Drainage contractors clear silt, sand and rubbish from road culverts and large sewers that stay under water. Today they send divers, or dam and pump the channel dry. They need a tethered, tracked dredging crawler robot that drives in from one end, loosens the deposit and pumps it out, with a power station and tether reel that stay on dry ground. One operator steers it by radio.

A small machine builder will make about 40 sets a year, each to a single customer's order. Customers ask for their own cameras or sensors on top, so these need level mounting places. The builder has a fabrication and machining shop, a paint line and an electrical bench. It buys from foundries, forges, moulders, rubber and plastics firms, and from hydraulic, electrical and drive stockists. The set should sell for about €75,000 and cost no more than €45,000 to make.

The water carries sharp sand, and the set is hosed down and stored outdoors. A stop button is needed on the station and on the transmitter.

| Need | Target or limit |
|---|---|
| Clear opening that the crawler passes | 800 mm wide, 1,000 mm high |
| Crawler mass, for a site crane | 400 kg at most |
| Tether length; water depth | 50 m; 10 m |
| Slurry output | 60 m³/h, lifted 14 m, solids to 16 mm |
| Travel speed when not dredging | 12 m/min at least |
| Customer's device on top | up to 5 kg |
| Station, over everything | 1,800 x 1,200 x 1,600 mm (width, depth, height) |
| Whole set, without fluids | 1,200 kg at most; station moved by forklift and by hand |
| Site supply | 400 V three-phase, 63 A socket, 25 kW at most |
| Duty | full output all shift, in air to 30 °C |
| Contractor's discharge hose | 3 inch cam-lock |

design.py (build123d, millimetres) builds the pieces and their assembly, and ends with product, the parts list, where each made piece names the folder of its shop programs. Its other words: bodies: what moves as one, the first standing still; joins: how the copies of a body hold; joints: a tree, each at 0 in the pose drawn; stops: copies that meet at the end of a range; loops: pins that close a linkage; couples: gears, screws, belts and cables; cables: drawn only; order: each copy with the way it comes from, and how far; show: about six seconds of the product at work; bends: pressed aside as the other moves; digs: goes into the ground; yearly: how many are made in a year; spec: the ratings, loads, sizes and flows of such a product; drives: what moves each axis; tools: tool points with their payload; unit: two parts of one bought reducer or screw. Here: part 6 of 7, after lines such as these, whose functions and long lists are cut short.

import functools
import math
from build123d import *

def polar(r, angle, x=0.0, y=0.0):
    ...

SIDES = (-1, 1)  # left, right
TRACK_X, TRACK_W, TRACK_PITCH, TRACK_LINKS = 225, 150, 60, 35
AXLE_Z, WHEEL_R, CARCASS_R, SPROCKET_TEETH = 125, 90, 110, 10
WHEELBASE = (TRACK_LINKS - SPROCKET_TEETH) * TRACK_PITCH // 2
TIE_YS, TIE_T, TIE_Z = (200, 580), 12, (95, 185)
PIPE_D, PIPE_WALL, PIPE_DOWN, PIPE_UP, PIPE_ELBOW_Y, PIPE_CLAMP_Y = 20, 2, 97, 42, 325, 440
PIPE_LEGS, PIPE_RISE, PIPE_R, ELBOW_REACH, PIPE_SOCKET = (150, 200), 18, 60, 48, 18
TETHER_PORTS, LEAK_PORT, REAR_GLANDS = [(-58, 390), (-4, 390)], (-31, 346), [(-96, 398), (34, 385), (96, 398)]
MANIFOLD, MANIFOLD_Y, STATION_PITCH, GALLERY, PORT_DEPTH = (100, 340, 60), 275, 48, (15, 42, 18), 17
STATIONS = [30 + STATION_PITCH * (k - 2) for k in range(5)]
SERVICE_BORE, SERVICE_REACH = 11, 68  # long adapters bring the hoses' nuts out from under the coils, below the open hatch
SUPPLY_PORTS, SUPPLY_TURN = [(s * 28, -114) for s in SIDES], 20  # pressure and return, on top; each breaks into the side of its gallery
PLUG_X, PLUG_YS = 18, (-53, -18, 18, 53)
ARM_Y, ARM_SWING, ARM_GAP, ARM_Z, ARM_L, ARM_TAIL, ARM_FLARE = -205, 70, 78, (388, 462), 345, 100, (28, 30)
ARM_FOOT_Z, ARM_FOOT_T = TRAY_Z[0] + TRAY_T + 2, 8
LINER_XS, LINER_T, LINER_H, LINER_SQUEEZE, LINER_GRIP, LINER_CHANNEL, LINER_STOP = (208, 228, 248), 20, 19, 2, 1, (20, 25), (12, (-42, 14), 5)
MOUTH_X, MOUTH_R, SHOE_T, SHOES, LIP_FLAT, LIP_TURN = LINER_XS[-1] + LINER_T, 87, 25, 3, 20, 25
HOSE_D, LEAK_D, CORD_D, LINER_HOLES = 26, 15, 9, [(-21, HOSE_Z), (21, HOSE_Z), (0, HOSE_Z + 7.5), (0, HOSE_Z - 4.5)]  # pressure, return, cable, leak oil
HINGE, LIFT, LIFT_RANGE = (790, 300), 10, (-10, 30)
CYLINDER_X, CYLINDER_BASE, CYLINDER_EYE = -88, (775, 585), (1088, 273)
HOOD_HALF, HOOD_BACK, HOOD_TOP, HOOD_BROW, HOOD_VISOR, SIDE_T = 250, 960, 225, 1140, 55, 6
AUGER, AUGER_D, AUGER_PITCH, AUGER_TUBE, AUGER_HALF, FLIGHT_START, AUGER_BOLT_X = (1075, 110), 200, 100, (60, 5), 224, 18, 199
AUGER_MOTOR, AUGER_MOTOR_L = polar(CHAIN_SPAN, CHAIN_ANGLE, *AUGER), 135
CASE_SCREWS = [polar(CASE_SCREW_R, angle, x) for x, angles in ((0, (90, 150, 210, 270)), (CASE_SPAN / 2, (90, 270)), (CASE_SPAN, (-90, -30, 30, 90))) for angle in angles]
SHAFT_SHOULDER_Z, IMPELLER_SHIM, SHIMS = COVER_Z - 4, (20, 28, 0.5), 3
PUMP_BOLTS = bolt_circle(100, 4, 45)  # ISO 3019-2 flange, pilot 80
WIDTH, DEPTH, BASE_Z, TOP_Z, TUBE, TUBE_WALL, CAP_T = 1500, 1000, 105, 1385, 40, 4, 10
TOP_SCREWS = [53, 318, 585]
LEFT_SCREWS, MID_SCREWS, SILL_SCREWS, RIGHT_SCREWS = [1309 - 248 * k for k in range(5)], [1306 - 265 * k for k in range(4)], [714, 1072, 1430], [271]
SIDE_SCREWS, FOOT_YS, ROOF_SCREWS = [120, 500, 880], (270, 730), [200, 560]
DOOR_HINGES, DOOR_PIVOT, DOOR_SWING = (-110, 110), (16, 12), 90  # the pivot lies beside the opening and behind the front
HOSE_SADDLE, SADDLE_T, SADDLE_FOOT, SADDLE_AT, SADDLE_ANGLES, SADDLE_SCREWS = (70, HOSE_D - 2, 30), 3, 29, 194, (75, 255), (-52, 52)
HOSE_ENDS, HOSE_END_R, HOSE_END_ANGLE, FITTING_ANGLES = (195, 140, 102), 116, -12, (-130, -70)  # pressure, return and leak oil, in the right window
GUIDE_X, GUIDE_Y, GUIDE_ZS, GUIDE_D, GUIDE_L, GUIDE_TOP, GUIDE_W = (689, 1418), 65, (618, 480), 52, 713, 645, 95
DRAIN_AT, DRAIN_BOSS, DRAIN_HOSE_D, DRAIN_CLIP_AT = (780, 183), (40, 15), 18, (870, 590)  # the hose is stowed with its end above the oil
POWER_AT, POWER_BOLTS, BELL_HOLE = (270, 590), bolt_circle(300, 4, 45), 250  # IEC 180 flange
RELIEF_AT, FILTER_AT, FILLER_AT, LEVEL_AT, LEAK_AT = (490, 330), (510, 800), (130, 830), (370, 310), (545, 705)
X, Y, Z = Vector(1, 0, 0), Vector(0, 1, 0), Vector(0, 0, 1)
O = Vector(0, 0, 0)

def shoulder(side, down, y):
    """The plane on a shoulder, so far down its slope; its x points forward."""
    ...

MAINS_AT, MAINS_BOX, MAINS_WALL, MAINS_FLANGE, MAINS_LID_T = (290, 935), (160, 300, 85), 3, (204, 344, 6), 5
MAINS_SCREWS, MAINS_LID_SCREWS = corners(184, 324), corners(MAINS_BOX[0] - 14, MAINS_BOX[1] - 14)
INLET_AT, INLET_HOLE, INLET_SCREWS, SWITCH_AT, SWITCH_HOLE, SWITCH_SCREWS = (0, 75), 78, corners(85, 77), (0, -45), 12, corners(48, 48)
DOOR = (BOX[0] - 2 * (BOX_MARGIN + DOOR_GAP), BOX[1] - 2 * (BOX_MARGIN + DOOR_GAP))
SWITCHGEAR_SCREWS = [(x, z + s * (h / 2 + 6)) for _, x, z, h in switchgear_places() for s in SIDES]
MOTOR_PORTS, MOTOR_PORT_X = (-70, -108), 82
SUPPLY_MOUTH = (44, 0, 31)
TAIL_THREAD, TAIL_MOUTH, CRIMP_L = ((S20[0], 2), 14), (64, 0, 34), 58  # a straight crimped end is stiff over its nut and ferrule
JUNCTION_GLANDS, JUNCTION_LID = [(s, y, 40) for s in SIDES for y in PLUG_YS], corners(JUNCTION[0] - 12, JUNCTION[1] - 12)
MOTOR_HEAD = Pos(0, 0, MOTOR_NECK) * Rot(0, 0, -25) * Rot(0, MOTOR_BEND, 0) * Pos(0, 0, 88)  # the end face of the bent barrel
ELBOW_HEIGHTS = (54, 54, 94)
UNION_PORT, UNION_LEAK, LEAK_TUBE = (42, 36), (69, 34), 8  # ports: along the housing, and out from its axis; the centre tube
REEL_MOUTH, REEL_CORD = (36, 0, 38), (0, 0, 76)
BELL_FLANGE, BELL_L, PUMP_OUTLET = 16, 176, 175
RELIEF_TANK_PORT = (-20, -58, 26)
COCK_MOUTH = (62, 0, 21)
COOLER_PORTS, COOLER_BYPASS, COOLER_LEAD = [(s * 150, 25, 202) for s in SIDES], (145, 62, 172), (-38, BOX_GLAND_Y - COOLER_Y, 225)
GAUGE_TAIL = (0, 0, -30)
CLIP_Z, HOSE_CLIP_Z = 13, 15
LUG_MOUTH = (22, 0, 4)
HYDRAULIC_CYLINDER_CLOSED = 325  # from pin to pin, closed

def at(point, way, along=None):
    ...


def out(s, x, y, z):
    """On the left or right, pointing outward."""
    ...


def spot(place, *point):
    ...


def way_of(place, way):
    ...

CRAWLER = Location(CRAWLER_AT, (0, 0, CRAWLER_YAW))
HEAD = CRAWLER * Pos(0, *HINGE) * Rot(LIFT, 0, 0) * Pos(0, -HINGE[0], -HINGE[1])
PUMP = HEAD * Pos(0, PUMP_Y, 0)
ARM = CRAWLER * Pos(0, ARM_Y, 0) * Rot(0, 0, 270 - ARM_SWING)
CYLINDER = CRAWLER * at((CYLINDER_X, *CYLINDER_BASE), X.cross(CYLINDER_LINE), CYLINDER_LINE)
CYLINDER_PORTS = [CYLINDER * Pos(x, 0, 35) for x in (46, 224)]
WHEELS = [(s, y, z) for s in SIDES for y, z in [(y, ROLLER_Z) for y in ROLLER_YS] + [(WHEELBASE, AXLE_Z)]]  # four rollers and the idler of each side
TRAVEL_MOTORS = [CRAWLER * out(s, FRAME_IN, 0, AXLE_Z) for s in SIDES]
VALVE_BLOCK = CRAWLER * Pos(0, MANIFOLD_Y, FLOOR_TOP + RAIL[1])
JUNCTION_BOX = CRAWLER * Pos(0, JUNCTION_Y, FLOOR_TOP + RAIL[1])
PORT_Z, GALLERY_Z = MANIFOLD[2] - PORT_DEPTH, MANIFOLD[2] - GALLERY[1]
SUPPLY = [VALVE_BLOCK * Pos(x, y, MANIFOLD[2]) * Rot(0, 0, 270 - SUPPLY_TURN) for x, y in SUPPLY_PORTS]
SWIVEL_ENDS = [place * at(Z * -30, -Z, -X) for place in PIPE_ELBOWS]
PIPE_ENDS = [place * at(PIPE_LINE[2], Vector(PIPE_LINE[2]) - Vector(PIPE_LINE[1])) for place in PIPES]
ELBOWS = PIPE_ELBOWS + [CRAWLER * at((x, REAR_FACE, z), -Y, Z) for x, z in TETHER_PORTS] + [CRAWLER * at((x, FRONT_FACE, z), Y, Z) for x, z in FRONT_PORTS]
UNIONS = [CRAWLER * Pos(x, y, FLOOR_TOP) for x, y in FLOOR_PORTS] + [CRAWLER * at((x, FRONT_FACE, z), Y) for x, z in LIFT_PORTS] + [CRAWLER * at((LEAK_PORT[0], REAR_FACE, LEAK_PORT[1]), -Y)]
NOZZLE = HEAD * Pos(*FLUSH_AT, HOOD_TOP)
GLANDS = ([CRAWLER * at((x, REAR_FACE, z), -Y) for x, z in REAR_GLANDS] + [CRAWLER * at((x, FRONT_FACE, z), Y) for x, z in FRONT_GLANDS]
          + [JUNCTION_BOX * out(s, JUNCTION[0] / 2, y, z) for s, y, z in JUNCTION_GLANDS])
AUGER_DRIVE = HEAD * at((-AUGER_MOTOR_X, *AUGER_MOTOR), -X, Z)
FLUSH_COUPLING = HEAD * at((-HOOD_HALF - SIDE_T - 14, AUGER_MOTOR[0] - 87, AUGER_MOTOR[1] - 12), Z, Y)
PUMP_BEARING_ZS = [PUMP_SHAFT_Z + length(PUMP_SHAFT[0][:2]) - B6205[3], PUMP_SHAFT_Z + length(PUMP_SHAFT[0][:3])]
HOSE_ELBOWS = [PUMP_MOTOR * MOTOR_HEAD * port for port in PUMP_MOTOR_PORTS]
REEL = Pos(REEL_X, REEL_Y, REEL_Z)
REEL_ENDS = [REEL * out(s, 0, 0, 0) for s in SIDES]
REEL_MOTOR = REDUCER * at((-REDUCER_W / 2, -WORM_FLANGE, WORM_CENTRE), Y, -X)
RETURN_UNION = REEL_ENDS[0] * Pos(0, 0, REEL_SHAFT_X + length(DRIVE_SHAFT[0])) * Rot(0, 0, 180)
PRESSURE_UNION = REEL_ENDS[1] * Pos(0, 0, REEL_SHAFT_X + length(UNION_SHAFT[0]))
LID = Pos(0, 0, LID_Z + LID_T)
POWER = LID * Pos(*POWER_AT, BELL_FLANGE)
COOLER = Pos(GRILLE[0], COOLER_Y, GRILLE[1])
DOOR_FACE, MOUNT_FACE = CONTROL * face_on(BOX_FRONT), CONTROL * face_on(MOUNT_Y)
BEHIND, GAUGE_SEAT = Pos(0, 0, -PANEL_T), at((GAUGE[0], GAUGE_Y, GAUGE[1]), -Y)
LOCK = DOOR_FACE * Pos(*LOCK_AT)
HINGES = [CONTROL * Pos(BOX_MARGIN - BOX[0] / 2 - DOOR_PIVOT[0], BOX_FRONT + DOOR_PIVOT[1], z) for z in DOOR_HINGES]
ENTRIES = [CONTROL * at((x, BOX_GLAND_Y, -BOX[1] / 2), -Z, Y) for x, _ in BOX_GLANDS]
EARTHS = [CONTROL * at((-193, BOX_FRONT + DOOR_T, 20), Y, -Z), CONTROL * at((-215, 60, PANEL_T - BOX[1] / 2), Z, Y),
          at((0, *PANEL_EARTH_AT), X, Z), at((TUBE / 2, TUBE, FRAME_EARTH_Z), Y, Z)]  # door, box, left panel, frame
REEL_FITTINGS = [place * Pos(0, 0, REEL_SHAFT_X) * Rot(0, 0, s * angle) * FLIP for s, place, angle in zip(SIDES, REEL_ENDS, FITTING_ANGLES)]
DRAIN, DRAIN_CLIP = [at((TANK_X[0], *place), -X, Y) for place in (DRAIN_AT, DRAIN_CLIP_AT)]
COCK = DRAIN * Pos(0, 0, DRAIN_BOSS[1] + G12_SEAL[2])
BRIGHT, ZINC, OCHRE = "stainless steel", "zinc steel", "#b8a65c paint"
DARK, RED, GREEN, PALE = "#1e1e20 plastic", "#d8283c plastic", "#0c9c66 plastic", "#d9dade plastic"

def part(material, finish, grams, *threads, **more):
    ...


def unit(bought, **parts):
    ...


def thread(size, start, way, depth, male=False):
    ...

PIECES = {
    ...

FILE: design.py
    **unit("safety relay 24 V, two channels, with reset", Safety_relay=part("PA6", "#e8b000 plastic", 200)),
    **unit("power supply 230 V to 24 V 15 A, adjustable to 28 V, fused", Power_supply=part("aluminium", "aluminium", 900)),
    **unit("radio remote control receiver 24 V 5 W, with RS-485, stop relays and antenna socket", Radio_receiver=part("PA6", PALE, 450)),
    **unit("contactor 400 V 32 A, coil 24 V, with a make and a break auxiliary contact", Contactor=part("PA6", PALE, 520)),
    **unit("thermal overload relay 20 to 28 A", Overload_relay=part("PA6", PALE, 220)),
    **unit("inverter 400 V 0.75 kW with safe torque off", Inverter=part("ABS", DARK, 1100)),
    **unit("terminal block strip 16 mm2, 400 V 76 A, on its rail, with earth terminals", Terminal_row=part("PA6", PALE, 600)),
    **unit("flush-mounting enclosure 160 x 300 x 96, IP66, with sealed lid and brass inserts, cut out to order", Mains_lid=part("PC V0", PALE, 250),
           Mains_box=part("PC V0", PALE, 660, *[thread(5, (x, y, MAINS_FLANGE[2]), -Z, 13) for x, y in MAINS_LID_SCREWS])),
    **unit("CEE mains inlet 400 V 63 A, 5-pole, IP67, flange 110 x 106 with its seal", Mains_inlet=part("PA6", RED, 600)),
    **unit("main switch 400 V 63 A, 22 kW AC-23, padlockable IP65 handle, with neutral and earth terminals", Switch_handle=part("PA6", RED, 60),
           Main_switch=part("PA6", PALE, 330, *[thread(5, (x, y, 0), -Z, 10) for x, y in SWITCH_SCREWS])),
    **unit("panel socket BNC with video balun, M22 x 1.5, IP67", Video_socket=part("brass", "chrome", 45, thread((22, 1.5), O, -Z, 16, True))),
    **unit("puck antenna 433 MHz, M22 x 1.5 stud, with 2 m coaxial lead", Antenna=part("ABS", DARK, 150, thread((22, 1.5), O, -Z, 16, True))),
    **unit("panel lock nut M22 x 1.5, brass", Panel_nut=part("brass", "chrome", 10, thread((22, 1.5), O, Z, 5))),
}
PIECES["Frame tie"]["threads"] = [thread(12, (0, AXLE_Z, 0), Z, TIE_T)]
PIECES["Post cap"]["threads"] = [thread(10, O, Z, CAP_T)]


# ---- The order of assembly
def c(name, count=1, first=1, step=1):
    """The names of so many copies."""
    return [f"{name}-{first + k * step}" for k in range(count)]


def one(name, k=1):
    return c(name, 1, k)


def steps(place, *rows):
    """Each row: the copies, and the moves that take them away from their place, in the frame of place. A word instead says how they are laid in."""
    listed = []
    for copies, *moves in rows:
        entry = {"put": [copies] if isinstance(copies, str) else copies}
        if moves and isinstance(moves[0], str):
            entry["in_place"] = moves[0]
        elif len(moves) == 1:
            entry.update({"from": way_of(place, moves[0].normalized()), "travel": round(moves[0].length, 1)})
        elif moves:
            entry["path"] = [way_of(place, move) for move in moves]
        listed.append(entry)
    return listed


def group(name, place, *rows):
    return {"group": name, "steps": steps(place, *rows)}


def bearing(kind, k):
    return one(f"{kind} bearing outer ring", k) + one(f"{kind} bearing inner ring", k)


def wheel_group(k):
    side, j = divmod(k, 5)
    if j < 4:
        wheel, fork = [(one("Road roller", 4 * side + j + 1),)], []
    else:
        wheel, fork = [(one("Idler hub", side + 1),), (one("Idler disc", side + 1), X * 70)], [(f"@fork {side + 1}", -Y * 130)]
    ends = [(copies, X * s * 30) for n, s in enumerate(SIDES, 2 * k + 1) for copies in (bearing("Wheel", n), one("Wheel seal", n), one("Wheel spacer", n), one("Spacer ring", n))]
    return group(f"wheel {k + 1}", CRAWLER, *wheel, *ends, *fork)


def track_frame_group(k):
    w = X * SIDES[k - 1]
    return group(f"track frame {k}", CRAWLER, (one("Inner frame", k),), (c("Frame tie", 2, 2 * k - 1), w * 30), (one("Rear block", k), -w * 30), (one("Rear lug", k), -w * 100),
                 (one("Outer frame", k), w * 30), (one("Tension nut", k), -Y * 20, Z * 130), (one("Tension bolt", k), -Y * 95, Z * 130),
                 (one("Travel motor nose", k) + one("Travel motor body", k) + one("Travel motor shaft", k), -w * 200),
                 *[(one("Motor nut", 2 * k - e), Z * w.X * s * 60) for e, s in enumerate(SIDES)], (c("Travel motor screw", 2, 2 * k - 1), w * 140),
                 (one("Sprocket hub", k), w * 140), (one("Drive sprocket", k), w * 140), (c("Sprocket screw", 4, 4 * k - 3), w * 100), (one("Hub washer", k), w * 80),
                 (one("Hub screw", k), w * 80), *[row for n in range(5 * k - 4, 5 * k + 1) for row in ((f"@wheel {n}", -Z * 120 if n % 5 else Y * 220), (one("Roller axle", n), w * 140))],
                 *[(c(name, 5, 10 * k - 9 + e, 2), X * s * 40) for e, s in enumerate(SIDES) for name in ("Axle washer", "Axle screw")], (one("Track", k), "wound"))


def cartridge_groups(k, stub_name, *keepers):
    """On the bench, the bearing is pressed on by its inner ring and slides into the cartridge; the seals follow, back to back."""
    w = X * SIDES[k - 1]
    return [group(f"stub {k}", HEAD, (stub_name,), (bearing("Shaft", k), -w * 100), *[(name, -w * 100) for name in keepers]),
            group(f"cartridge {k}", HEAD, (one("Bearing cartridge", k),), (f"@stub {k}", w * 100), *[(name, -w * 80) for name in c("Auger seal", 2, 2 * k - 1)])]


SHOULDER_OUT = [shoulder(s, 0, 0).z_dir for s in SIDES]
CRAWLER_GROUPS = [
    *[group(f"fork {k}", CRAWLER, (one("Idler fork", k),), (one("Fork pad", k), -Y * 20)) for k in (1, 2)],
    *[wheel_group(k) for k in range(10)], track_frame_group(1), track_frame_group(2),
    *[group(f"saddle {k}", CRAWLER, (one("Saddle web", k),), *[(one("Saddle end", 2 * k - 1 + e), X * s * 30) for e, s in enumerate(SIDES)], (one("Saddle top", k), Z * 30)) for k in (1, 2)],
    group("shell", CRAWLER, ("Body shell-1",), (c("Deck boss", 16), -Z * 220)),
    group("hull", CRAWLER, ("Body floor-1",), (c("Floor rail", 2) + c("Floor boss", 8), Z * 40), (c("Weld union", 4), Z * 50), ("@shell", Z * 60), ("Rear wall-1", -Y * 30), ("Front wall-1", Y * 30),
          (c("Shoulder tab", 4), Z * 70), ("Lifting bail-1", Z * 150), ("Tow handle-1", -Y * 30), ("Tether tray-1", -Y * 30), ("Tray pad-1", -Z * 50), (c("Rear lamp bracket", 2), -Y * 300),
          (c("Hinge lug", 4) + c("Cylinder lug", 2) + c("Front lamp bracket", 2), Y * 30), *[(one("Clamp pad", e + 1) + one("Weld elbow", e + 1), SHOULDER_OUT[e] * 150) for e in (0, 1)],
          (c("Weld elbow", 2, 3) + ["Weld union-7"], -Y * 300), (c("Front elbow", 3) + c("Weld union", 2, 5), Y * 160)),
    group("manifold", CRAWLER, ("Valve manifold-1",), *[(c("Service adapter", 5, 5 * e + 1), X * s * 30) for e, s in enumerate(SIDES)], (c("Supply adapter", 2), Z * 30),
          *[(c(name, 2, 2 * e + 1), Y * s * 30) for e, s in enumerate(SIDES) for name in ("Gallery seal", "Gallery plug")],
          (c("Lock valve", 3) + ["Relief valve-1", "Flow regulator-1"], Z * 30), (c("Solenoid valve", 4) + ["Pump valve-1"], Z * 30), (c("Valve screw", 20), Z * 130)),
    group("junction box", CRAWLER, ("Junction box-1",), *[(c("Gland", 4, 4 * e + 6), X * s * 30) for e, s in enumerate(SIDES)], ("Driver board-1", Z * 70), (c("Board screw", 5), Z * 70)),
    group("mouth shoe", ARM, ("Mouth shoe-2",), (c("Arm tie", 2, 2), Y * 70), ("Mouth shoe-1", -Y * 40), ("Mouth shoe-3", Y * 40)),
    group("tether arm", ARM, ("Arm foot-1",), ("Arm stop-1", Z * 30), ("Near cheek-1", Y * 30), ("Arm floor-1", -Y * 90), ("Far cheek-1", -Y * 30), (c("Liner stop", 2), Z * 60),
          ("Mouth lip-1", Z * 90), ("Clamp bridge-1", Z * 30), *[(name, Z * 8, X * 180) for name in c("Hose liner", 3)], *[(name, Z * 4, X * 180) for name in c("Hose liner", 3, 4) + ["Press plate-1"]],
          (c("Press screw", 2), Z * 40), ("@mouth shoe", Z * 60), ("Arm tie-1", Z * 40), ("Arm lid-1", Z * 60),
          *[(one(name, e + 1), Y * s * 30) for e, s in enumerate(SIDES) for name in ("Lid strap", "Arm lid screw")], (c("Arm tie screw", 2) + ["Strap screw-1"], Y * 120), (c("Arm tie nut", 3), -Y * 30)),
    group("post", CRAWLER, ("Post foot-1",), ("Post tube-1", Z * 20), ("Post disc-1", Z * 20)),
    group("auger", HEAD, ("Auger tube-1",), *[(one("Auger plug", e + 1), X * s * 60) for e, s in enumerate(SIDES)],
          *[(one(name, k), Z * (-1) ** k * 110) for name in ("Left flight", "Right flight") for k in (1, 2, 3, 4)]),
    *cartridge_groups(1, "Drive stub-1", "Support ring-1", "Stub circlip-1"), *cartridge_groups(2, "Idle stub-1"),
    group("pump spindle", HEAD, ("Pump shaft-1",), (bearing("Shaft", 3), -Z * 100), ("Bearing spacer-1", Z * 70), (bearing("Shaft", 4), Z * 50), (one("Pump key", 2), X * 30), ("Pump coupling-1", Z * 40)),
    group("pump cover", HEAD, ("Pump cover-1",), ("Discharge coupling-1", Z * 30)),
    group("pump", HEAD, ("Pump housing-1",), (["Face seal seat-1", "Face seal cup-1"], -Z * 35), ("@pump spindle", Z * 190), ("Bearing sleeve-1", Z * 80), ("Face seal rotor-1", -Z * 70), ("Housing ring-1", -Z * 60),
          ("@pump cover", -Z * 200), (c("Housing screw", 4), -Z * 70), *[(name, -Z * 40) for name in c("Impeller shim", SHIMS)], (one("Pump key", 1), X * 200),
          ("Impeller-1", -Z * 40), ("Impeller washer-1", -Z * 40), ("Impeller screw-1", -Z * 50),
          ("Pilot ring-1", Z * 30), (["Pump motor-1", "Pump motor shaft-1"], Z * 50), ("Housing plug-1", Y * 100),
          *[(one("Pump motor bolt", k + 1), Z * 32, Vector(*at_xy) * 2) for k, at_xy in enumerate(PUMP_BOLTS)]),
    group("head", HEAD, ("Hood-1",), ("Hood baffle-1", (Y - Z) * 150), ("Drive side-1", -X * 30), ("Idle side-1", X * 30), (c("Lift arm", 2), -Y * 30), ("Suction box-1", -Y * 220),
          ("Suction floor-1", -Z * 40), ("Pump seat-1", Z * 120), ("Spill plate-1", Z * 130), (c("Rod lug", 2), Z * 130), ("Case band-1", -X * 30), ("Flush nozzle-1", Z * 150),
          ("Flush coupling-1", -X * 70), ("Case rim-1", -X * 30), *[(one("Arm bush", e + 1), X * s * 80) for e, s in enumerate(SIDES)],
          ("Intake grate-1", -Z * 200), (c("Grate screw", 4), -Y * 220), ("@auger", -Z * 230),
          *[(name, -X * 140) for name in ("Cartridge gasket-1", "@cartridge 1", "Bearing retainer-1", c("Cartridge screw", 4), "Auger key-1")],
          *[(name, X * 140) for name in ("@cartridge 2", "Cartridge gasket-2", "Bearing cap-1", c("Cartridge screw", 4, 5))], (c("Auger bolt", 2), Y * 130), (c("Auger nut", 2), -Y * 17, -Z * 130),
          ("Motor gasket-1", Z * 150), (["Auger motor nose-1", "Auger motor body-1", "Auger motor shaft-1"], X * 58, Z * 150), (c("Sealing nut", 2), Z * 150),
          (c("Motor washer", 2), -X * 100), (c("Auger motor screw", 2), -X * 100), ("Auger sprocket-1", -X * 50), ("Motor sprocket-1", -X * 50),
          ("Sprocket set screw-1", Y * 36, -X * 60), ("Sprocket set screw-2", Z * 24, -X * 60), ("Auger chain-1", "wound"),
          *[(name, -X * 30) for name in ("Case gasket-1", "Case cover-1", c("Case screw", len(CASE_SCREWS)), c("Plug seal", 2), c("Case plug", 2))],
          *[(name, Z * 130) for name in ("Wear plate-1", "Casing gasket-1", c("Gasket washer", 7), "Pump casing-1", "Casing gasket-2", c("Gasket washer", 7, 8), "@pump")],
          (c("Casing washer", 7), Z * 330), (c("Casing screw", 7), Z * 330),
          *[(name, Vector(way_of(MOTOR_HEAD, Z)) * 80) for name in c("Port adapter", 3) + c("Hose elbow", 2) + ["Drain elbow-1"]], ("Dust cap-1", -Z * 20, -X * 90)),
]
CRAWLER_GROUPS.append(group(
    "crawler", CRAWLER, ("@track frame 1",), ("@saddle 1", X * 30), ("@saddle 2", X * 30), (c("Saddle screw", 8), X * 20, -Z * 200), ("@track frame 2", X * 60), (c("Saddle screw", 8, 9), -X * 20, -Z * 200),
    ("Rear plate-1", -Y * 30), (c("Rear plate screw", 4), -Y * 30), *[(c("Rear plate nut", 2, 2 * e + 1), Y * 15, Z * s * 200) for e, s in enumerate(SIDES)],
    *[row for e, s in enumerate(SIDES) for row in ((c("Guard spacer", 3, 3 * e + 1), X * s * 30), (one("Track guard", e + 1), X * s * 30), (c("Guard bolt", 3, 3 * e + 1), X * s * 40))],
    ("@hull", Z * 100), (c("Body screw", 8), -Z * 240), (c("Gland", 3), -Y * 300), (c("Gland", 2, 4), Y * 150),
    # Every hose is tightened on the hull's fitting while the hull is empty; its other end goes on the manifold, under the hatch's edge
    *[(one("Swivel end", e + 1), SHOULDER_OUT[e] * -20, -X * s * 150 - Y * 120, Z * 300) for e, s in enumerate(SIDES)], (c("Pipe nut", 2), Y * 100, Z * 300),
    ("@manifold", Z * 5, Y * 195, Z * 300), (c("Manifold washer", 4), Z * 300), (c("Manifold screw", 4), Z * 300),
    ("Water probe-1", Z * 300), ("@junction box", Z * 300), (c("Junction screw", 4), Z * 300), ("Junction lid-1", Z * 250), (c("Junction lid screw", 4), Z * 250),
    ("Deck gasket-1", Z * 30, -Y * 900), (c("Deck spacer", 16), Z * 120), ("Deck cover-1", Z * 30, -Y * 900), (c("Deck screw", 16), Z * 120), *[(c("Post nut", 2, k, 2), X * 150) for k in (1, 2)],
    *[row for e in (0, 1) for row in ((one("Pipe clamp", 2 * e + 1), SHOULDER_OUT[e] * 150), (one("Oil pipe", e + 1), Y * 20, SHOULDER_OUT[e] * 150), (one("Pipe clamp", 2 * e + 2), SHOULDER_OUT[e] * 150),
                                      (c("Clamp screw", 2, 2 * e + 1), SHOULDER_OUT[e] * 150))],
    (c("Pipe end", 2), Vector(0, *polar(140, PIPE_RISE))), ("@post", Z * 120), *[(c("Post bolt", 2, 2 * e + 1), Z * 22, Y * s * 60, Z * 300) for e, s in enumerate(SIDES)],
    *[(one("Lamp housing", k) + one("Lamp glass", k), Z * 150) for k in (1, 2, 3)], (["Camera housing-1", "Camera glass-1"], Z * 250),
    (c("Lamp bolt", 2), -Z * 32, -Y * 200), (c("Lamp bolt", 2, 3), -Z * 32, Y * 150),
    ("Thrust washer-1", Z * 250), ("@tether arm", Z * 8, -Y * 200), ("Arm pin-1", Z * 90, Vector(*polar(50, 270 - ARM_SWING)), Z * 160), ("Arm pin bolt-1", -Z * 280),
    ("@head", Y * 300), *[(one("Hinge pin", e + 1), -X * s * 100, -Z * 320) for e, s in enumerate(SIDES)], (["Cylinder barrel-1", "Cylinder rod-1"], Vector(0, *polar(400, 90 + LIFT))),
    (c("Cylinder adapter", 2), Vector(way_of(CRAWLER.inverse() * CYLINDER, Z)) * 200),
    ("Cylinder pin-1", X * 58, Z * 30, -Y * 400), ("Cylinder pin-2", X * 58, Z * 400), (c("Keeper screw", 2), X * 25, Z * 400), *[(one("Keeper screw", e + 3), -X * s * 50, -Z * 280) for e, s in enumerate(SIDES)],
    (["Transmitter case-1", "Transmitter panel-1"] + c("Transmitter cheek", 2) + c("Transmitter bar", 2), Z * 300), ("Neck strap-1", "tied")))

WORLD = Location()
PANEL_SIDES = [(-Y, 16, 1), (Y, 16, 17), (-X, 6, 33), (X, 6, 39), (Z, 4, 45)]  # front, rear, left, right, roof: way out, count and first of its screws


def earth_point(k, *moves):
    return [(one(name, k), *moves) for name in ("Earth stud", "Earth lug", "Earth nut")]


def stand_rows(k):
    w = X * SIDES[k - 1]
    return [(one("Reel bearing housing", k) + bearing("Reel", k), -w * 40), (c("Reel bearing washer", 2, 2 * k - 1), -w * 50), (c("Reel bearing bolt", 2, 2 * k - 1), -w * 50)]


STATION_GROUPS = [
    group("frame", WORLD, ("Base rail-1",), (c("Cross rail", 2) + ["Tank rail-1"], Y * 30), ("Base rail-2", Y * 30), ("Floor pan-1", Z * 30),
          (c("Left post", 2), -X * 30), (c("Right post", 2), X * 30), ("Side rail-1", -X * 60), ("Right rail-1", X * 60), ("Stub post-1", Z * 1300), (c("Middle post", 2), Z * 1300),
          ("Sill-1", -Y * 60), ("Sill-2", Y * 60), (c("Box rail", 2), -Y * 60), ("Reel beam-1", X * 100, Z * 750), ("Reel beam-2", X * 60), (c("Beam sleeve", 4), Z * 730), (["Side rail-2", "Right rail-2"], Z * 60),
          (["Front top rail-1", "Rear top rail-1"], Z * 60), (c("Post cap", 2) + c("Rear cap", 2), Z * 30), (c("Castor pad", 4), -Z * 30), (c("Roller cheek", 2), -Y * 120),
          (["Left roller cap-1", "Right roller cap-1"], -Y * 120), ("Gauge bracket-1", -Y * 100), *earth_point(4, Y * 20, -X * 80),
          *[(c("Rivet nut", count, first), way * 140) for way, count, first in PANEL_SIDES], *[(c("Rivet nut", 2, 2 * e + 49), -Z * s * 20, -Y * 60) for e, s in enumerate(SIDES)],
          (c("Rivet nut", 2, 53), Z * 20, -X * 60), (c("Rivet nut", 2, 55), Z * 20, X * 900)),
    group("reel stand 1", WORLD, ("Reel bracket-1",), *[(c("Mount bush", 2, 2 * e + 1), X * s * 20) for e, s in enumerate(SIDES)], (c("Stop sleeve", 2), X * 40), *stand_rows(1)),
    group("reel stand 2", WORLD, ("Reel bracket-2",), *stand_rows(2), ("Stop sleeve-3", X * 30), ("Union screw-1", X * 40)),
    *[group(f"reel end {k}", WORLD, (one("Reel disc", k),), (one("Reel rim", k), X * s * 50), (one("Reel hub", k), X * s * 80), (shaft, X * s * 90))
      for k, s, shaft in ((1, -1, "Reel drive shaft-1"), (2, 1, "Reel union shaft-1"))],
    group("reel", WORLD, ("Reel barrel-1",), ("@reel end 1", -X * 130), ("@reel end 2", X * 130), ("Reel tee-1", X * 25, Y * 400), ("Reel elbow-1", -X * 25, Y * 400),
          *[(copies, Vector(0, *polar(260, angle))) for e, angle in enumerate(SADDLE_ANGLES) for copies in (one("Hose saddle", e + 1), c("Saddle clamp screw", 2, 2 * e + 1))], ("Tether coil-1", "wound"),
          ("@reel stand 1", -X * 230), ("Reel key-1", Y * 30, -X * 140), (["Reducer case-1", "Reducer wheel-1", "Reducer worm-1", "Clutch ring-1"], -X * 150),
          (c("Mount washer", 2), X * 3, -Z * 400), (c("Bracket screw", 2), X * 31, -Z * 120, -X * 200), ("Long sleeve-1", -X * 50), ("Long union screw-1", -X * 60),
          (["Return union rotor-1", "Return union-1"], -X * 60), ("@reel stand 2", X * 130), (["Pressure union rotor-1", "Pressure union-1"], X * 60)),

    group("motor and pump", WORLD, (["Main motor-1", "Main motor shaft-1"],), ("Jaw coupling-1", -Z * 80), ("Bell housing-1", -Z * 180), (["Piston pump-1", "Piston pump shaft-1"], -Z * 70), (c("Piston pump screw", 2), -Z * 300)),
    group("tank lid", WORLD, ("Tank lid-1",), (c("Weld nut", 4), -Z * 20)),
    group("power unit", WORLD, ("Tank trough-1",), ("Tank end-1", -Y * 20), ("Tank end-2", Y * 20), (c("Tank foot", 2), -Z * 20), ("Tank rim-1", Z * 20), ("Drain boss-1", -X * 70), ("Drain seal-1", -X * 70), ("Drain cock-1", -X * 70), ("Hose clip-1", -X * 70),
          ("Tank gasket-1", Z * 20), ("@tank lid", Z * 30), (c("Tank lid screw", 8), Z * 30), (["Relief block-1", "Return filter-1", "Filler breather-1", "Level switch-1", "Leak oil adapter-1"], Z * 270),
          (c("Tank unit screw", 4), Z * 100), ("@motor and pump", Z * 560), *[(one("Main motor bolt", k + 1), Z * 56, X * math.copysign(300, x)) for k, (x, _) in enumerate(POWER_BOLTS)]),
    group("door", WORLD, ("Box door-1",), (c("Hinge leaf", 2), Y * 20), *earth_point(1, Y * 20), ("Cable clip-1", Y * 20),
          *[(one(body, k) + [cap], -Y * 40) for body, caps in (("Signal lamp", ["Red lens-1"] + c("Green lens", 2)), ("Selector", c("Selector knob", 2)),
                                                              ("Push button", ["Green cap-1", "Red cap-1", "Green cap-2", "Green cap-3", "Red cap-2"])) for k, cap in enumerate(caps, 1)],
          (c("Lamp block", 3) + c("Selector block", 2) + c("Button block", 5), Y * 30), (c("Legend plate", 10), -Y * 20)),
    group("box front", WORLD, ("Box front-1",), ("Door rebate-1", Y * 20), (c("Hinge ear", 4), Y * 20), ("Door gasket-1", -Y * 20), ("@door", X * 20, -Y * 120),
          (c("Door pin", 2), Z * 55, Y * 60), ("Door lock-1", -Y * 30), ("Lock nut-1", Y * 60), ("Lock tongue-1", Y * 60)),
    group("control box", WORLD, ("Box shell-1",), ("Mounting plate-1", -Y * 210), *[(one("Box side", e + 1), X * s * 20) for e, s in enumerate(SIDES)], *earth_point(2, Z * 15, -Y * 120), ("Cable clip-2", Z * 5, -Y * 120),
          (["Isolator-1", "Branch breaker-1", "Phase relay-1", "Safety relay-1", "Power supply-1", "Radio receiver-1", "Overload relay-1", "Inverter-1", "Terminal row-1"] + c("Contactor", 3), -Y * 210),
          (["Motor breaker-1", "Starter timer-1", "Control supply-1"], -Y * 210), (c("Switchgear screw", len(SWITCHGEAR_SCREWS)), -Y * 210)),
    group("mains lid", WORLD, ("Mains lid-1",), ("Main switch-1", X * 30), (["Mains inlet-1", "Switch handle-1"], -X * 60), (c("Inlet screw", 4) + c("Switch screw", 4), -X * 100), (c("Inlet nut", 4), X * 70)),
    group("left panel", WORLD, ("Left panel-1",), (c("Cover nut", 6), X * 20), *earth_point(3, X * 60), (["Stop button-1", "Stop mushroom-1"], -X * 40), ("Stop block-1", X * 30),
          (["Video socket-1", "Antenna-1"], -X * 60), (c("Panel nut", 2), X * 70), ("Mains box-1", -X * 130), (c("Mains box screw", 4), -X * 60), (c("Mains box nut", 4), X * 100),
          (["Large gland-3"] + c("Box gland", 2, 9), -Z * 15, X * 100), (["Large gland nut-3"] + c("Box gland nut", 2, 9), Z * 25, -X * 110), ("@mains lid", -X * 110), (c("Mains lid screw", 4), -X * 110)),
]
STATION_STEPS = steps(
    WORLD, ("@frame",), *[(one("Castor fork", k) + one("Castor wheel", k), -Z * 30) for k in (1, 2, 3, 4)], (c("Castor bolt", 16), -Z * 120), (c("Eye nut", 2), Z * 20), (c("Eye bolt", 2), Z * 30),
    ("@reel", Z * 30, -X * 45, Z * 1000), *[(one("Beam bolt", e + 1), Z * 67, Y * s * 120, -X * 700) for e, s in enumerate(SIDES)], (c("Beam bolt", 2, 3), Z * 67, X * 100),
    *[(c("Beam nut", 2, 2 * e + 1), -Z * 20, X * s * 700) for e, s in enumerate(SIDES)],
    (["Reel motor-1", "Reel motor cowl-1", "Reel motor shaft-1"], -Y * 35, Z * 600), (c("Reel motor screw", 2, 2), Y * 16.5, X * 32, Z * 600), (c("Reel motor screw", 2, 1, 3), Y * 16.5, -X * 700),
    *[(one("Guide axle", k) + one("Guide roller", k), -Y * 120) for k in (1, 2)], (c("Guide bolt", 2), -X * 700), (c("Guide bolt", 2, 3), X * 100),
    (["Oil cooler-1", "Cooler fan-1"], Z * 10, Y * 40, -X * 600), (c("Cooler screw", 2), Z * 22, -Y * 150), (c("Cooler nut", 2), -Z * 160),
    ("@power unit", Z * 5, -X * 700), (c("Tank foot screw", 2), Z * 27, -X * 60), (c("Tank foot screw", 2, 3), Z * 27, X * 900),
    ("Gauge connector-1", -Y * 100), ("Gauge nut-1", Y * 30, Z * 80, -Y * 120), ("Pressure gauge-1", -Y * 60),
    ("@control box", -Y * 220), (c("Box screw", 2), Z * 22, -Y * 80), (c("Box shim", 2), -Y * 80), (c("Box screw", 2, 3), -Z * 22, -Y * 80),
    (c("Large gland", 2) + c("Box gland", 8), -Z * 55, -Y * 220), (c("Large gland nut", 2) + c("Box gland nut", 8), Z * 25, -Y * 180), ("@box front", -Y * 120),
    *[row for panel, (way, count, first) in zip(("Front panel-1", "Rear panel-1", "@left panel", "Right panel-1", "Roof panel-1"), PANEL_SIDES)
      for row in ((panel, way * 110), (c("Panel screw", count, first), way * 70))],
    ("Service cover-1", -X * 110), (c("Cover screw", 6), -X * 120), ("@crawler", Z * 50))
next(step for listed in STATION_GROUPS for step in listed["steps"] if step["put"] == ["@door"])["turn"] = {"at": spot(DOOR_FACE, -DOOR[0] / 2, 0, 0), "axis": [0, 0, -1], "angle": DOOR_SWING}
next(step for step in CRAWLER_GROUPS[-1]["steps"] if "Cylinder rod-1" in step["put"])["turn"] = {"at": spot(HEAD, CYLINDER_X, *CYLINDER_EYE), "axis": way_of(HEAD, -X), "angle": 15}

# ---- What moves as one
MOVING = {
    **{f"{side} sprocket": one("Travel motor shaft", k) + one("Sprocket hub", k) + one("Drive sprocket", k) + c("Sprocket screw", 4, 4 * k - 3) + one("Hub washer", k) + one("Hub screw", k)
       for k, side in ((1, "left"), (2, "right"))},
    **{f"{side} roller {j + 1}": one("Road roller", 4 * e + j + 1) + c("Wheel bearing outer ring", 2, 10 * e + 2 * j + 1) + c("Wheel seal", 2, 10 * e + 2 * j + 1)
       for e, side in enumerate(("left", "right")) for j in range(4)},
    **{f"{side} idler": one("Idler hub", k) + one("Idler disc", k) + c("Wheel bearing outer ring", 2, 10 * k - 1) + c("Wheel seal", 2, 10 * k - 1) for k, side in ((1, "left"), (2, "right"))},
    "tether arm": ["Arm foot-1", "Near cheek-1", "Far cheek-1", "Arm floor-1", "Arm lid-1", "Arm stop-1"] + c("Liner stop", 2) + c("Hose liner", 6) + c("Arm lid screw", 2)
    + c("Arm tie", 3) + c("Arm tie screw", 2) + c("Arm tie nut", 3) + c("Lid strap", 2) + c("Press screw", 2) + c("Mouth shoe", SHOES) + ["Strap screw-1", "Press plate-1", "Clamp bridge-1", "Mouth lip-1"],
    "cylinder barrel": ["Cylinder barrel-1"] + c("Cylinder adapter", 2), "cylinder rod": ["Cylinder rod-1"],
    "auger": ["Auger tube-1", "Drive stub-1", "Idle stub-1", "Support ring-1", "Stub circlip-1", "Auger key-1", "Auger sprocket-1", "Sprocket set screw-1"] + c("Left flight", 4) + c("Right flight", 4)
    + c("Auger plug", 2) + c("Auger bolt", 2) + c("Auger nut", 2) + c("Shaft bearing inner ring", 2),
    "auger motor shaft": ["Auger motor shaft-1", "Motor sprocket-1", "Sprocket set screw-2"],
    "impeller": ["Pump shaft-1", "Impeller-1", "Impeller washer-1", "Impeller screw-1", "Face seal rotor-1", "Pump coupling-1", "Pump motor shaft-1"] + c("Pump key", 2) + c("Impeller shim", SHIMS)
    + c("Shaft bearing inner ring", 2, 3),
    "reel": ["Reel barrel-1", "Reel drive shaft-1", "Reel union shaft-1", "Reel key-1", "Tether coil-1", "Reducer wheel-1", "Clutch ring-1", "Return union rotor-1", "Pressure union rotor-1",
             "Reel tee-1", "Reel elbow-1"] + c("Reel disc", 2) + c("Reel rim", 2) + c("Reel hub", 2) + c("Reel bearing inner ring", 2) + c("Hose saddle", 2) + c("Saddle clamp screw", 4),
    "reel motor shaft": ["Reel motor shaft-1", "Reducer worm-1"],
    "upper guide": ["Guide roller-1"], "lower guide": ["Guide roller-2"],
    "power shaft": ["Main motor shaft-1", "Jaw coupling-1", "Piston pump shaft-1"], "fan": ["Cooler fan-1"], "lock tongue": ["Lock tongue-1"],
}


def members(name):
    """The copies that a group's steps put, less those that move on it."""
    listed = [copy for step in next(g for g in CRAWLER_GROUPS + STATION_GROUPS if g["group"] == name)["steps"] for copy in step["put"]]
    return [copy for item in listed for copy in (members(item[1:]) if item[0] == "@" else [item]) if not any(copy in body for body in MOVING.values())]


MOVING["head"] = members("head") + ["Cylinder pin-2", "Keeper screw-2"]
MOVING["crawler"] = members("crawler")
MOVING["door"] = members("door") + ["Door lock-1", "Lock nut-1"]


def pairs(how, *rows):
    """Each row: copies, and the copies that hold them, one for one or one for all."""
    listed = []
    for first, second in rows:
        first, second = [[v] if isinstance(v, str) else v for v in (first, second)]
        count = max(len(first), len(second))
        listed += [[first[k * len(first) // count], second[k * len(second) // count], how] for k in range(count)]
    return listed


# The tube that holds each rivet nut: those of the front, rear, left, right and roof panels, of the control box and of the tank
RIVETED = [tube for k, rail in ((1, "Front top rail-1"), (2, "Rear top rail-1")) for tube in [rail] * len(TOP_SCREWS) + one("Left post", k) * len(LEFT_SCREWS)
           + one("Middle post", k) * len(MID_SCREWS) + one("Sill", k) * len(SILL_SCREWS) + one("Right post", k) * len(RIGHT_SCREWS)]
RIVETED += [rail for rail in c("Side rail", 2) + c("Right rail", 2) for _ in SIDE_SCREWS]
RIVETED += [rail for rail in ["Side rail-2", "Rear top rail-1"] + c("Box rail", 2) + ["Side rail-1", "Tank rail-1"] for _ in SIDES]

JOINS = [
    *pairs("weld", (c("Frame tie", 4), c("Inner frame", 2)), (c("Frame tie", 4), c("Outer frame", 2)), (c("Rear block", 2), c("Inner frame", 2)), (c("Rear lug", 2), c("Rear block", 2)),
           (c("Saddle end", 4), c("Saddle web", 2)), (c("Saddle top", 2), c("Saddle web", 2)), (c("Idler disc", 2), c("Idler hub", 2)), (c("Fork pad", 2), c("Idler fork", 2)),
           (["Body shell-1", "Rear wall-1", "Front wall-1"] + c("Floor rail", 2) + c("Floor boss", 8) + c("Weld union", 4), "Body floor-1"),
           (["Rear wall-1", "Front wall-1", "Lifting bail-1"] + c("Deck boss", 16) + c("Shoulder tab", 4) + c("Clamp pad", 2) + c("Weld elbow", 2), "Body shell-1"),
           (["Tow handle-1", "Tether tray-1", "Weld union-7"] + c("Rear lamp bracket", 2) + c("Weld elbow", 2, 3), "Rear wall-1"),
           (c("Hinge lug", 4) + c("Cylinder lug", 2) + c("Front lamp bracket", 2) + c("Front elbow", 3) + c("Weld union", 2, 5), "Front wall-1"),
           (["Post foot-1", "Post disc-1"], "Post tube-1"), ("Tray pad-1", "Tether tray-1"), ("Arm stop-1", "Arm foot-1"),
           *[(["Arm foot-1", "Arm floor-1", "Mouth lip-1", "Clamp bridge-1"] + one("Liner stop", k), cheek) for k, cheek in ((1, "Far cheek-1"), (2, "Near cheek-1"))],
           (["Drive side-1", "Idle side-1", "Spill plate-1", "Hood baffle-1", "Suction box-1", "Pump seat-1", "Flush nozzle-1"] + c("Lift arm", 2) + c("Rod lug", 2), "Hood-1"),
           (c("Rod lug", 2), "Spill plate-1"), (["Suction floor-1", "Pump seat-1"], "Suction box-1"), (["Case band-1", "Flush coupling-1"], "Drive side-1"), ("Discharge coupling-1", "Pump cover-1"),
           ("Case rim-1", "Case band-1"), (c("Auger plug", 2) + c("Left flight", 4) + c("Right flight", 4), "Auger tube-1")),
    *pairs("weld", (c("Left post", 2), c("Base rail", 2)), (c("Right post", 2), c("Base rail", 2)), (c("Middle post", 2), c("Base rail", 2)),
           *[(c("Cross rail", 2) + ["Tank rail-1"], rail) for rail in c("Base rail", 2)], (c("Cross rail", 2) + ["Tank rail-1", "Side rail-1", "Right rail-1"], "Floor pan-1"),
           *[(c(rail, 2), post) for rail, name in (("Side rail", "Left post"), ("Right rail", "Right post")) for post in c(name, 2)],
           *[(c(name, 2), ["Front top rail-1", "Rear top rail-1"]) for name in ("Left post", "Right post", "Middle post")],
           (c("Sill", 2), c("Middle post", 2)), (c("Sill", 2), c("Right post", 2)), ("Stub post-1", ["Base rail-1", "Sill-1"]),
           ("Reel beam-1", c("Middle post", 2)), ("Reel beam-2", c("Right post", 2)), (c("Beam sleeve", 4), c("Reel beam", 2)),
           (c("Box rail", 2), "Left post-1"), (c("Box rail", 2) + ["Gauge bracket-1", "Left roller cap-1"], "Middle post-1"),
           (c("Post cap", 2) + c("Rear cap", 2), ["Left post-1", "Right post-1", "Left post-2", "Right post-2"]), (c("Castor pad", 4), c("Base rail", 2)), (c("Castor pad", 4), ["Side rail-1", "Right rail-1"] * 2),
           (c("Roller cheek", 2), "Sill-1"), (c("Roller cheek", 2), ["Left roller cap-1", "Right roller cap-1"]), ("Right roller cap-1", "Right post-1"),
           (c("Reel disc", 2), "Reel barrel-1"), (c("Reel rim", 2), c("Reel disc", 2)), (c("Reel hub", 2), c("Reel disc", 2)), (["Reel drive shaft-1", "Reel union shaft-1"], c("Reel hub", 2)),
           (c("Tank end", 2) + c("Tank foot", 2) + ["Tank rim-1", "Drain boss-1"], "Tank trough-1"), (c("Tank end", 2), "Tank rim-1"), (c("Weld nut", 4), "Tank lid-1"), (c("Cover nut", 6), "Left panel-1"),
           (c("Box side", 2) + ["Box front-1", "Mounting plate-1"], "Box shell-1"), (c("Box side", 2) + ["Door rebate-1"], "Box front-1"), (c("Hinge ear", 4), "Door rebate-1"), (c("Hinge leaf", 2), "Box door-1"),
           (["Box door-1", "Box shell-1", "Left panel-1", "Left post-1"], c("Earth stud", 4))),
    *pairs("stake", (c("Rivet nut", len(RIVETED)), RIVETED)),
    *pairs("press", *[(c(name, 20), [wheel for e in (0, 1) for wheel in c("Road roller", 4, 4 * e + 1) + one("Idler hub", e + 1)]) for name in ("Wheel bearing outer ring", "Wheel seal")],
           (c("Arm bush", 2), c("Lift arm", 2)), (c("Auger seal", 4), c("Bearing cartridge", 2)),
           (c("Shaft bearing inner ring", 2), ["Drive stub-1", "Idle stub-1"]), (c("Shaft bearing inner ring", 2, 3), "Pump shaft-1"), ("Face seal cup-1", "Pump housing-1"),
           (c("Door pin", 2), c("Hinge ear", 4)), *[(c("Mouth shoe", SHOES), tube) for tube in c("Arm tie", 2, 2)]),
    *pairs("crimp", (c("Oil pipe", 2), c("Weld elbow", 2)), (c("Pipe end", 2), c("Oil pipe", 2))),  # cutting rings under union nuts, which can be undone
    *pairs("glue", ("Water probe-1", "Body floor-1"), ("Door gasket-1", "Door rebate-1"), ("Hose clip-1", "Tank trough-1"), (c("Cable clip", 2), ["Box door-1", "Box shell-1"]),
           (c("Legend plate", 10), c("Signal lamp", 3) + c("Selector", 2) + c("Push button", 5))),
    *pairs("rests", ("Transmitter case-1", "Deck cover-1")),
]


def joint(name, on, moves, place, point, axis, kind="hinge", **more):
    return {"name": name, "type": kind, "on": on, "moves": moves, "at": spot(place, *point), "axis": way_of(place, axis), **more}


WHEEL_NAMES = [f"{side} {wheel}" for side in ("left", "right") for wheel in ("roller 1", "roller 2", "roller 3", "roller 4", "idler")]
RUN = 500

JOINTS = [
    joint("travel", "station", "crawler", CRAWLER, (0, WHEELBASE / 2, 0), Y, "slide", range=[0, 600], lifts_off=True),
    *[joint(f"{side} track", "crawler", f"{side} sprocket", CRAWLER, (s * TRACK_X, 0, AXLE_Z), X) for s, side in zip(SIDES, ("left", "right"))],
    *[joint(name, "crawler", name, CRAWLER, (s * TRACK_X, y, z), X) for name, (s, y, z) in zip(WHEEL_NAMES, WHEELS)],
    joint("tether arm", "crawler", "tether arm", ARM, (0, 0, ARM_FOOT_Z), Z, range=[0, 2 * ARM_SWING], holds_by="load"),
    joint("lift", "crawler", "head", CRAWLER, (0, *HINGE), X, range=[angle - LIFT for angle in LIFT_RANGE]),
    joint("cylinder swing", "crawler", "cylinder barrel", CYLINDER, O, Y),
    joint("cylinder stroke", "cylinder barrel", "cylinder rod", CYLINDER, (HYDRAULIC_CYLINDER_CLOSED - 60, 0, 0), X, "slide"),
    joint("auger", "head", "auger", HEAD, (0, *AUGER), X),
    joint("auger motor", "head", "auger motor shaft", HEAD, (-HOOD_HALF, *AUGER_MOTOR), X),
    joint("impeller", "head", "impeller", PUMP, (0, 0, PUMP_BEARING_ZS[1]), -Z),
    joint("reel", "station", "reel", REEL, O, X),
    joint("reel motor", "station", "reel motor shaft", REEL_MOTOR, O, Z),
    *[joint(name, "station", name, WORLD, (sum(GUIDE_X) / 2, GUIDE_Y, z), X) for name, z in zip(("upper guide", "lower guide"), GUIDE_ZS)],
    joint("power unit", "station", "power shaft", POWER, O, Z),
    joint("fan", "station", "fan", COOLER, -Y * 23, Y),
    joint("door", "station", "door", HINGES[0], (0, 0, -DOOR_HINGES[0]), -Z, range=[0, DOOR_SWING], after={"door lock": 90}, holds_by=["Lock tongue-1", "Door rebate-1"]),
    joint("door lock", "door", "lock tongue", LOCK, O, Z, range=[0, 90], holds_by=["Lock tongue-1", "Door lock-1"]),
]


# ---- Hoses and cables
def course(runs):
    """Each run: a body, the frame in which its points are given, and the points. Returns the marks and the legs between them."""
    marks = [(body, Vector(spot(place, *point))) for body, place, *points in runs for point in points]
    return marks, [b - a for (_, a), (_, b) in zip(marks, marks[1:])]


def cable(d, finish, through):
    return {"d": d, "finish": finish, "through": [[body, [round(v, 1) for v in point], [round(v, 3) for v in way.normalized()]] for body, point, way in through]}


def line(d, *runs, finish="black rubber"):
    """It hangs in a curve through its points, and leaves each end toward the next one."""
    (marks, legs), through = course(runs), []
    for k, (body, point) in enumerate(marks):
        before, after = legs[max(k - 1, 0)], legs[min(k, len(legs) - 1)]
        way = legs[0] if k < 2 else legs[-1] if k > len(marks) - 3 else before.normalized() * after.length + after.normalized() * before.length
        through.append((body, point, way))
    return cable(d, finish, through)


def laid(d, *runs, finish="black rubber", bend=4):
    """It is laid straight from corner to corner, with bends of so many diameters, or as wide as there is room for."""
    marks, legs = course(runs)
    turns = [0, *[math.tan(math.radians(a.get_angle(b) / 2)) + 1e-6 for a, b in zip(legs, legs[1:])], 0]
    through = [(*marks[0], legs[0])]
    for k, (body, corner) in enumerate(marks[1:-1], 1):
        r = min(bend * d, *[legs[j].length / (turns[j] + turns[j + 1]) for j in (k - 1, k)])
        a, b = legs[k - 1].normalized(), legs[k].normalized()
        arc = [(corner - a * r * turns[k], a), (corner + b * r * turns[k], b)]
        if turns[k] > 0.6:
            arc.insert(1, (corner + (b - a).normalized() * r * (math.hypot(1, turns[k]) - 1), a + b))
        through += [(body, point, way) for point, way in arc if min((point - through[-1][1]).length, (point - marks[-1][1]).length) > 2.5]
    return cable(d, finish, through + [(*marks[-1], legs[-1])])


def ashore(*points):
    return "station", WORLD, *points


def aboard(*points):
    return "crawler", CRAWLER, *points


def mirrored(s, *points):
    return [(s * x, y, z) for x, y, z in points]


def leaving(body, place, start, way, lead=10):
    """A line's first two points, at a fitting."""
    return body, place, Vector(start), Vector(start) + way * lead


def reaching(*fitting):
    body, place, first, second = leaving(*fitting)
    return body, place, second, first


# The tether's middle line from the coil to the floor and up, and the way in which its two hoses lie side by side
TETHER = [((1150, 520, 1065), X), ((1149, 480, 1069), X), ((1146, 400, 1056), X), ((1132, 298, 992), X), ((1114, 221, 885), X), ((1090, 185, 770), X), ((1058, 136, 640), X), ((1032, 66, 550), X),
          ((1003, -20, 470), X), ((977, -100, 335), X), ((976, -220, 204), X + Y * 0.2), ((1023, -420, 83), X + Y * 0.5), ((1100, -580, 42), X + Y), ((1195, -700, 30), X * 0.6 + Y + Z * 0.3),
          ((1305, -795, 26), X * 0.4 + Y + Z * 0.3), ((1408, -835, 28), Y + Z * 0.3), ((1543, -835, 51), Y + Z * 0.2), ((1664, -822, 120), Y), ((1768, -805, 232), Y - X * 0.1), ((1864, -784, 334), Y - X * 0.3)]
TIES, TIE_R = (5, 9, 11, 13, 16), 28.5
COIL_TIES = [(183, -238, 241, 253), (201, -177, 265, 266), (121, -171, 266, 267), (163, -128, 270, 269), (146, -26, 275, 276), (170, 4, 268, 266), (161, 152, 231, 236)]


def tether_frame(k):
    way = Vector(TETHER[min(k + 1, len(TETHER) - 1)][0]) - Vector(TETHER[max(k - 1, 0)][0])
    across = TETHER[k][1] - way.normalized() * way.normalized().dot(TETHER[k][1])
    return at(TETHER[k][0], way, across)


def tether(d, across, up, hole, rise, arch, end, first=0):
    """One of its four lines: from the coil, through the arm's liners, over the handle and into the rear wall."""
    y, z = hole
    return line(d, *[("crawler" if k > TIES[-1] else "station", tether_frame(k), (across, up, 0)) for k in range(first, len(TETHER))],
                ("tether arm", ARM, (370, y, z - 24 + up / 4), *[(x, y, z) for x in (MOUTH_X + LIP_FLAT, MOUTH_X, *LINER_XS[1::-1])], *rise), aboard(*arch), end)


def tie(k):
    return line(2.5, ("station", tether_frame(k), *[(TIE_R * math.cos(a), 23 * math.sin(a) - 2, a) for a in [math.radians(30 * j) for j in range(14)]]), finish="white plastic")


ELBOW_MOUTH, ELBOW_TAIL = ((ELBOW_REACH, 0, PIPE_UP), X), ((0, 0, -30), -Z)
UNION_MOUTH, UNION_TAIL, ADAPTER_MOUTH = ((0, 0, 36), Z), ((0, 0, -30), -Z), ((0, 0, 26), Z)
SERVICE = {(s, k): VALVE_BLOCK * out(s, MANIFOLD[0] / 2, y, PORT_Z) for s in SIDES for k, y in enumerate(STATIONS)}


def service(d, s, k, points, place, tail):
    return laid(d, ("crawler", SERVICE[s, k], Z * SERVICE_REACH), aboard(*points), ("crawler", place, tail[0]))


def through_gland(k):
    """Into the body or the junction box."""
    return "crawler", GLANDS[k], (0, 0, 34), (0, 0, 8), (0, 0, -14)


def to_board(s, j):
    y = JUNCTION_GLANDS[j][1]
    return [through_gland(5 + j + 2 * (s + 1)), ("crawler", JUNCTION_BOX, (s * (PLUG_X + 5), y, 28), (s * PLUG_X, y, 25))]


def in_barrel(*points):
    """Radius, angle, and place along the reel."""
    return "reel", REEL_ENDS[1], *[(*polar(r, angle), z) for r, angle, z in points]


def to_hose_end(k):
    return reaching("reel", REEL_ENDS[1] * Rot(0, 0, HOSE_END_ANGLE), (HOSE_END_R, 0, HOSE_ENDS[k]), -Y, 5)


def coil_tie(angle, z, left, right):
    """Over two turns, whose crests have these radii."""
    return line(2.5, in_barrel((left - 2, angle - 1, z - 22), (left + 1.3, angle - 0.5, z - 13), (right + 1.3, angle + 0.5, z + 13), (right - 2, angle + 1, z + 22)), finish="white plastic")


OLIVE = "#6c7050 plastic"
HOSES = [
    tether(HOSE_D, 13.5, 0, LINER_HOLES[0], [(138, -8, 429), (95, 3, 478)], [(-76, -236, 510), (-66, -212, 554), (-59, -148, 584), (-57, -79, 555)], reaching("crawler", ELBOWS[2], *ELBOW_MOUTH, 35)),
    tether(HOSE_D, -13.5, 0, LINER_HOLES[1], [(143, 22, 423), (90, 25.5, 463)], [(-45, -239, 514), (-26, -195, 556), (-12, -134, 567), (-5, -77, 537)], reaching("crawler", ELBOWS[3], *ELBOW_MOUTH, 35)),
    tether(LEAK_D, 0, -16, LINER_HOLES[3], [(133, 5, 413), (95, 8, 442)], [(-37, -218, 473), (8, -164, 454), (9, -134, 409), (-6, -115, 378)], reaching("crawler", UNIONS[6], *UNION_MOUTH, 3), 3),
    *[tie(k) for k in TIES], *[coil_tie(*place) for place in COIL_TIES],
    # Steel pipes from the rear wall to the manifold: with what lies in the fittings, 50 mm or more stay straight on each side of the bend
    *[laid(20, ("crawler", ELBOWS[2 + e], ELBOW_TAIL[0]), aboard((x, MANIFOLD_Y + v - (u - x) / math.tan(math.radians(SUPPLY_TURN)), z)), ("crawler", SUPPLY[e], SUPPLY_MOUTH), finish=ZINC, bend=3)
      for e, ((x, z), (u, v)) in enumerate(zip(TETHER_PORTS, SUPPLY_PORTS))],
    # Travel: valves 1 and 2 to the floor, and on to the motors
    service(12, -1, 0, [(-162, 209, 342), (-162, 209, 425), (-130, 125, 425)], UNIONS[0], UNION_MOUTH),
    service(12, 1, 0, [(163, 209, 342), (158, 55, 330), (110, 55, 438), (-84, 125, 428)], UNIONS[1], UNION_MOUTH),
    service(12, -1, 1, [(-162, 257, 342), (-162, 257, 452), (-150, 60, 456), (84, 125, 462)], UNIONS[2], UNION_MOUTH),
    service(12, 1, 1, [(162, 257, 342), (162, 257, 425), (130, 125, 425)], UNIONS[3], UNION_MOUTH),
    *[laid(14, leaving("crawler", UNIONS[k], *UNION_TAIL, 20), reaching("crawler", TRAVEL_MOTORS[k // 2], (MOTOR_PORT_X, 0, MOTOR_PORTS[k in (1, 2)]), X, 62)) for k in range(4)],
    # Lift: valve 3 to the front wall, and on to the cylinder with slack for its swing
    service(12, -1, 2, [(-195, 305, 342), (-195, 385, 303), (-195, 520, 375), (-133, 640, 352)], UNIONS[4], UNION_TAIL),
    service(12, 1, 2, [(195, 305, 342), (195, 385, 303), (195, 560, 388), (-45, 610, 378)], UNIONS[5], UNION_TAIL),
    line(12, leaving("crawler", UNIONS[4], *UNION_MOUTH), aboard((-132, 825, 375), (-142, 915, 475), (-123, 942, 600), (-101, 899, 629)), reaching("cylinder barrel", CYLINDER_PORTS[0], *ADAPTER_MOUTH)),
    line(12, leaving("crawler", UNIONS[5], *UNION_MOUTH, 3), aboard((-55, 802, 398), (-62, 835, 455), (-47, 896, 550), (-62, 986, 567), (-80, 1007, 533)), reaching("cylinder barrel", CYLINDER_PORTS[1], *ADAPTER_MOUTH)),
    # Auger: valve 4 in a loop to each shoulder pipe, and on to its motor with slack for the head's whole range
    *[laid(16, ("crawler", SERVICE[s, 3], Z * SERVICE_REACH, Z * (SERVICE_REACH + CRIMP_L + 56)), aboard(*mirrored(s, (246, 72, 301), (168, 72, 421))),
           reaching("crawler", SWIVEL_ENDS[e], TAIL_MOUTH, X, 25), bend=3.5) for e, s in enumerate(SIDES)],
    line(18, leaving("crawler", PIPE_ENDS[0], (0, 0, 20), Z, 20), ("head", HEAD, (-257, 882, 569), (-221, 967, 562), (-186, 1005, 485)), reaching("head", AUGER_DRIVE, (MOTOR_PORT_X, 0, MOTOR_PORTS[0]), X, 42)),
    line(18, leaving("crawler", PIPE_ENDS[1], (0, 0, 20), Z), ("head", HEAD, (258, 930, 480), (210, 1050, 400), (89, 1108, 383), (-45, 1127, 421), (-117, 1070, 453), (-136, 1031, 437)),
         reaching("head", AUGER_DRIVE, (MOTOR_PORT_X, 0, MOTOR_PORTS[1]), X, 15)),
    # Slurry pump: valve 5 to the front wall, and in loops to its motor; the case drain has a line of its own all the way to the tank, 1.5 bar at 1 L/min
    service(19, -1, 4, [(-235, 401, 342), (-233, 492, 368), (-133, 598, 420)], ELBOWS[5], ELBOW_TAIL),
    service(19, 1, 4, [(241, 401, 342), (240, 520, 390), (70, 593, 420)], ELBOWS[6], ELBOW_TAIL),
    line(LEAK_D, leaving("crawler", ELBOWS[4], *ELBOW_TAIL), aboard((-190, 580, 405), (-165, 420, 440), (-128, 280, 445), (-133, 164, 387), (-99, 122, 356)),
         reaching("crawler", UNIONS[6], *UNION_TAIL, 3)),
    # Between their ends the supply hose has 340 mm and the return hose 500, which keeps their bends to a radius of 3 diameters or more through the head's range
    line(19, leaving("crawler", ELBOWS[5], *ELBOW_MOUTH, 3), aboard((-131, 752, 515), (-134, 732, 559), (-145, 725, 608), (-144, 737, 651), (-121, 763, 686), (-79, 784, 699)),
         reaching("head", HOSE_ELBOWS[0], (72, 0, ELBOW_HEIGHTS[0]), X, 3)),
    line(19, leaving("crawler", ELBOWS[6], *ELBOW_MOUTH, 3), aboard((57, 749, 524), (25, 720, 557), (8, 674, 577), (25, 626, 593), (74, 603, 603), (122, 620, 605), (148, 670, 599), (140, 721, 593)),
         reaching("head", HOSE_ELBOWS[1], (72, 0, ELBOW_HEIGHTS[1]), X, 3)),
    line(17, leaving("crawler", ELBOWS[4], *ELBOW_MOUTH), aboard((-146, 760, 555), (-164, 790, 670), (-96, 822, 738)), reaching("head", HOSE_ELBOWS[2], (72, 0, ELBOW_HEIGHTS[2]), X, 8)),
    # Flushing water, from its coupling to the hood
    line(18, leaving("head", FLUSH_COUPLING, (0, 0, 62), Z, 40), ("head", HEAD, (-280, 945, 452), (-280, 1030, 462), (-238, 1085, 385)), reaching("head", NOZZLE, *UNION_MOUTH, 30), finish=OLIVE),
    # Station: pump, relief block, reel, cooler, filter; relief block to cooler; leak oil from the reel to the tank; gauge
    line(26, leaving("station", POWER, (0, -90, -BELL_L - PUMP_OUTLET), -Y), ashore((330, 385, 330), (450, 335, 460)), reaching("station", LID, (*RELIEF_AT, 0), -Z, 40)),
    line(26, leaving("station", LID, (RELIEF_AT[0], RELIEF_AT[1] + 58, 50), Y), ashore((530, 520, 668), (600, 640, 652), (690, 720, 560), (800, 760, 390), (1100, 790, 300), (1360, 770, 370), (1432, 700, 560), (1436, 672, 730),
         (1448, 610, 808)), reaching("station", PRESSURE_UNION, (UNION_PORT[1], 0, UNION_PORT[0]), X)),
    line(26, leaving("station", RETURN_UNION, (UNION_PORT[1], 0, UNION_PORT[0]), X), ashore((543, 330, 821), (504, 204, 817)), reaching("station", COOLER, COOLER_PORTS[1], Z, 20)),
    line(26, leaving("station", COOLER, COOLER_PORTS[0], Z), ashore((179, 157, 772), (164, 273, 800), (131, 401, 729), (100, 520, 699), (105, 650, 700), (175, 745, 698), (310, 795, 680)),
         reaching("station", LID, (FILTER_AT[0] - 60, FILTER_AT[1], 42), -X, 30)),
    line(26, leaving("station", LID * Pos(*RELIEF_AT), RELIEF_TANK_PORT, -Y), reaching("station", COOLER, COOLER_BYPASS, Y)),
    line(LEAK_D, leaving("station", PRESSURE_UNION, (UNION_LEAK[1], 0, UNION_LEAK[0]), X), ashore((1478, 630, 805), (1442, 720, 715), (1432, 770, 560), (1360, 830, 380), (1100, 850, 300), (800, 850, 400),
         (700, 830, 620), (640, 780, 750), (565, 725, 740)), reaching("station", LID * Pos(*LEAK_AT), *ADAPTER_MOUTH)),
    line(6, leaving("station", LID, (RELIEF_AT[0] + 22, RELIEF_AT[1] - 36, 30), -Y), ashore((530, 200, 690)), reaching("station", GAUGE_SEAT, GAUGE_TAIL, -Z)),
    # The drain hose, stowed in its clip
    laid(DRAIN_HOSE_D, leaving("station", COCK, COCK_MOUTH, X, 85), ("station", DRAIN_CLIP, (0, 90, HOSE_CLIP_Z), (0, -70, HOSE_CLIP_Z))),
    # In the reel: a steel pipe from each hollow shaft, and the centre tube, to the hoses' ends in the right window
    line(20, leaving("reel", REEL_FITTINGS[1], REEL_MOUTH, X, 3), in_barrel((79, -58, 207), (107, -38, 199)), to_hose_end(0), finish=ZINC),
    line(20, leaving("reel", REEL_FITTINGS[0], REEL_MOUTH, X, 3), in_barrel((87, -130, -191), (118, -128, -109), (102, -110, 0), (112, -60, 110)), to_hose_end(1), finish=ZINC),
    line(LEAK_TUBE, ("reel", PRESSURE_UNION, Z * UNION_LEAK[0]), ("reel", REEL_FITTINGS[1], REEL_CORD), in_barrel((30, -70, 122), (92, -55, 104)), to_hose_end(2), finish=ZINC),
    line(LEAK_D, in_barrel((151, -75, 234), (153, -45, 252), (158, -10, 266), (186, 30, 270), (226, 60, 270), (236, 85, 266), (216, 112, 250), (176, 140, 203))),
]


def from_box(d, k, *runs):
    """From the terminal row straight down through a gland of its own."""
    return line(d, ("station", ENTRIES[k], (0, 0, -47.5), (0, 0, 36 if k < 2 else 26)), *runs)

def earth(k, *runs):
    return line(4, leaving("door" if k == 0 else "station", EARTHS[k], LUG_MOUTH, X, 5), *runs, finish=EARTH)
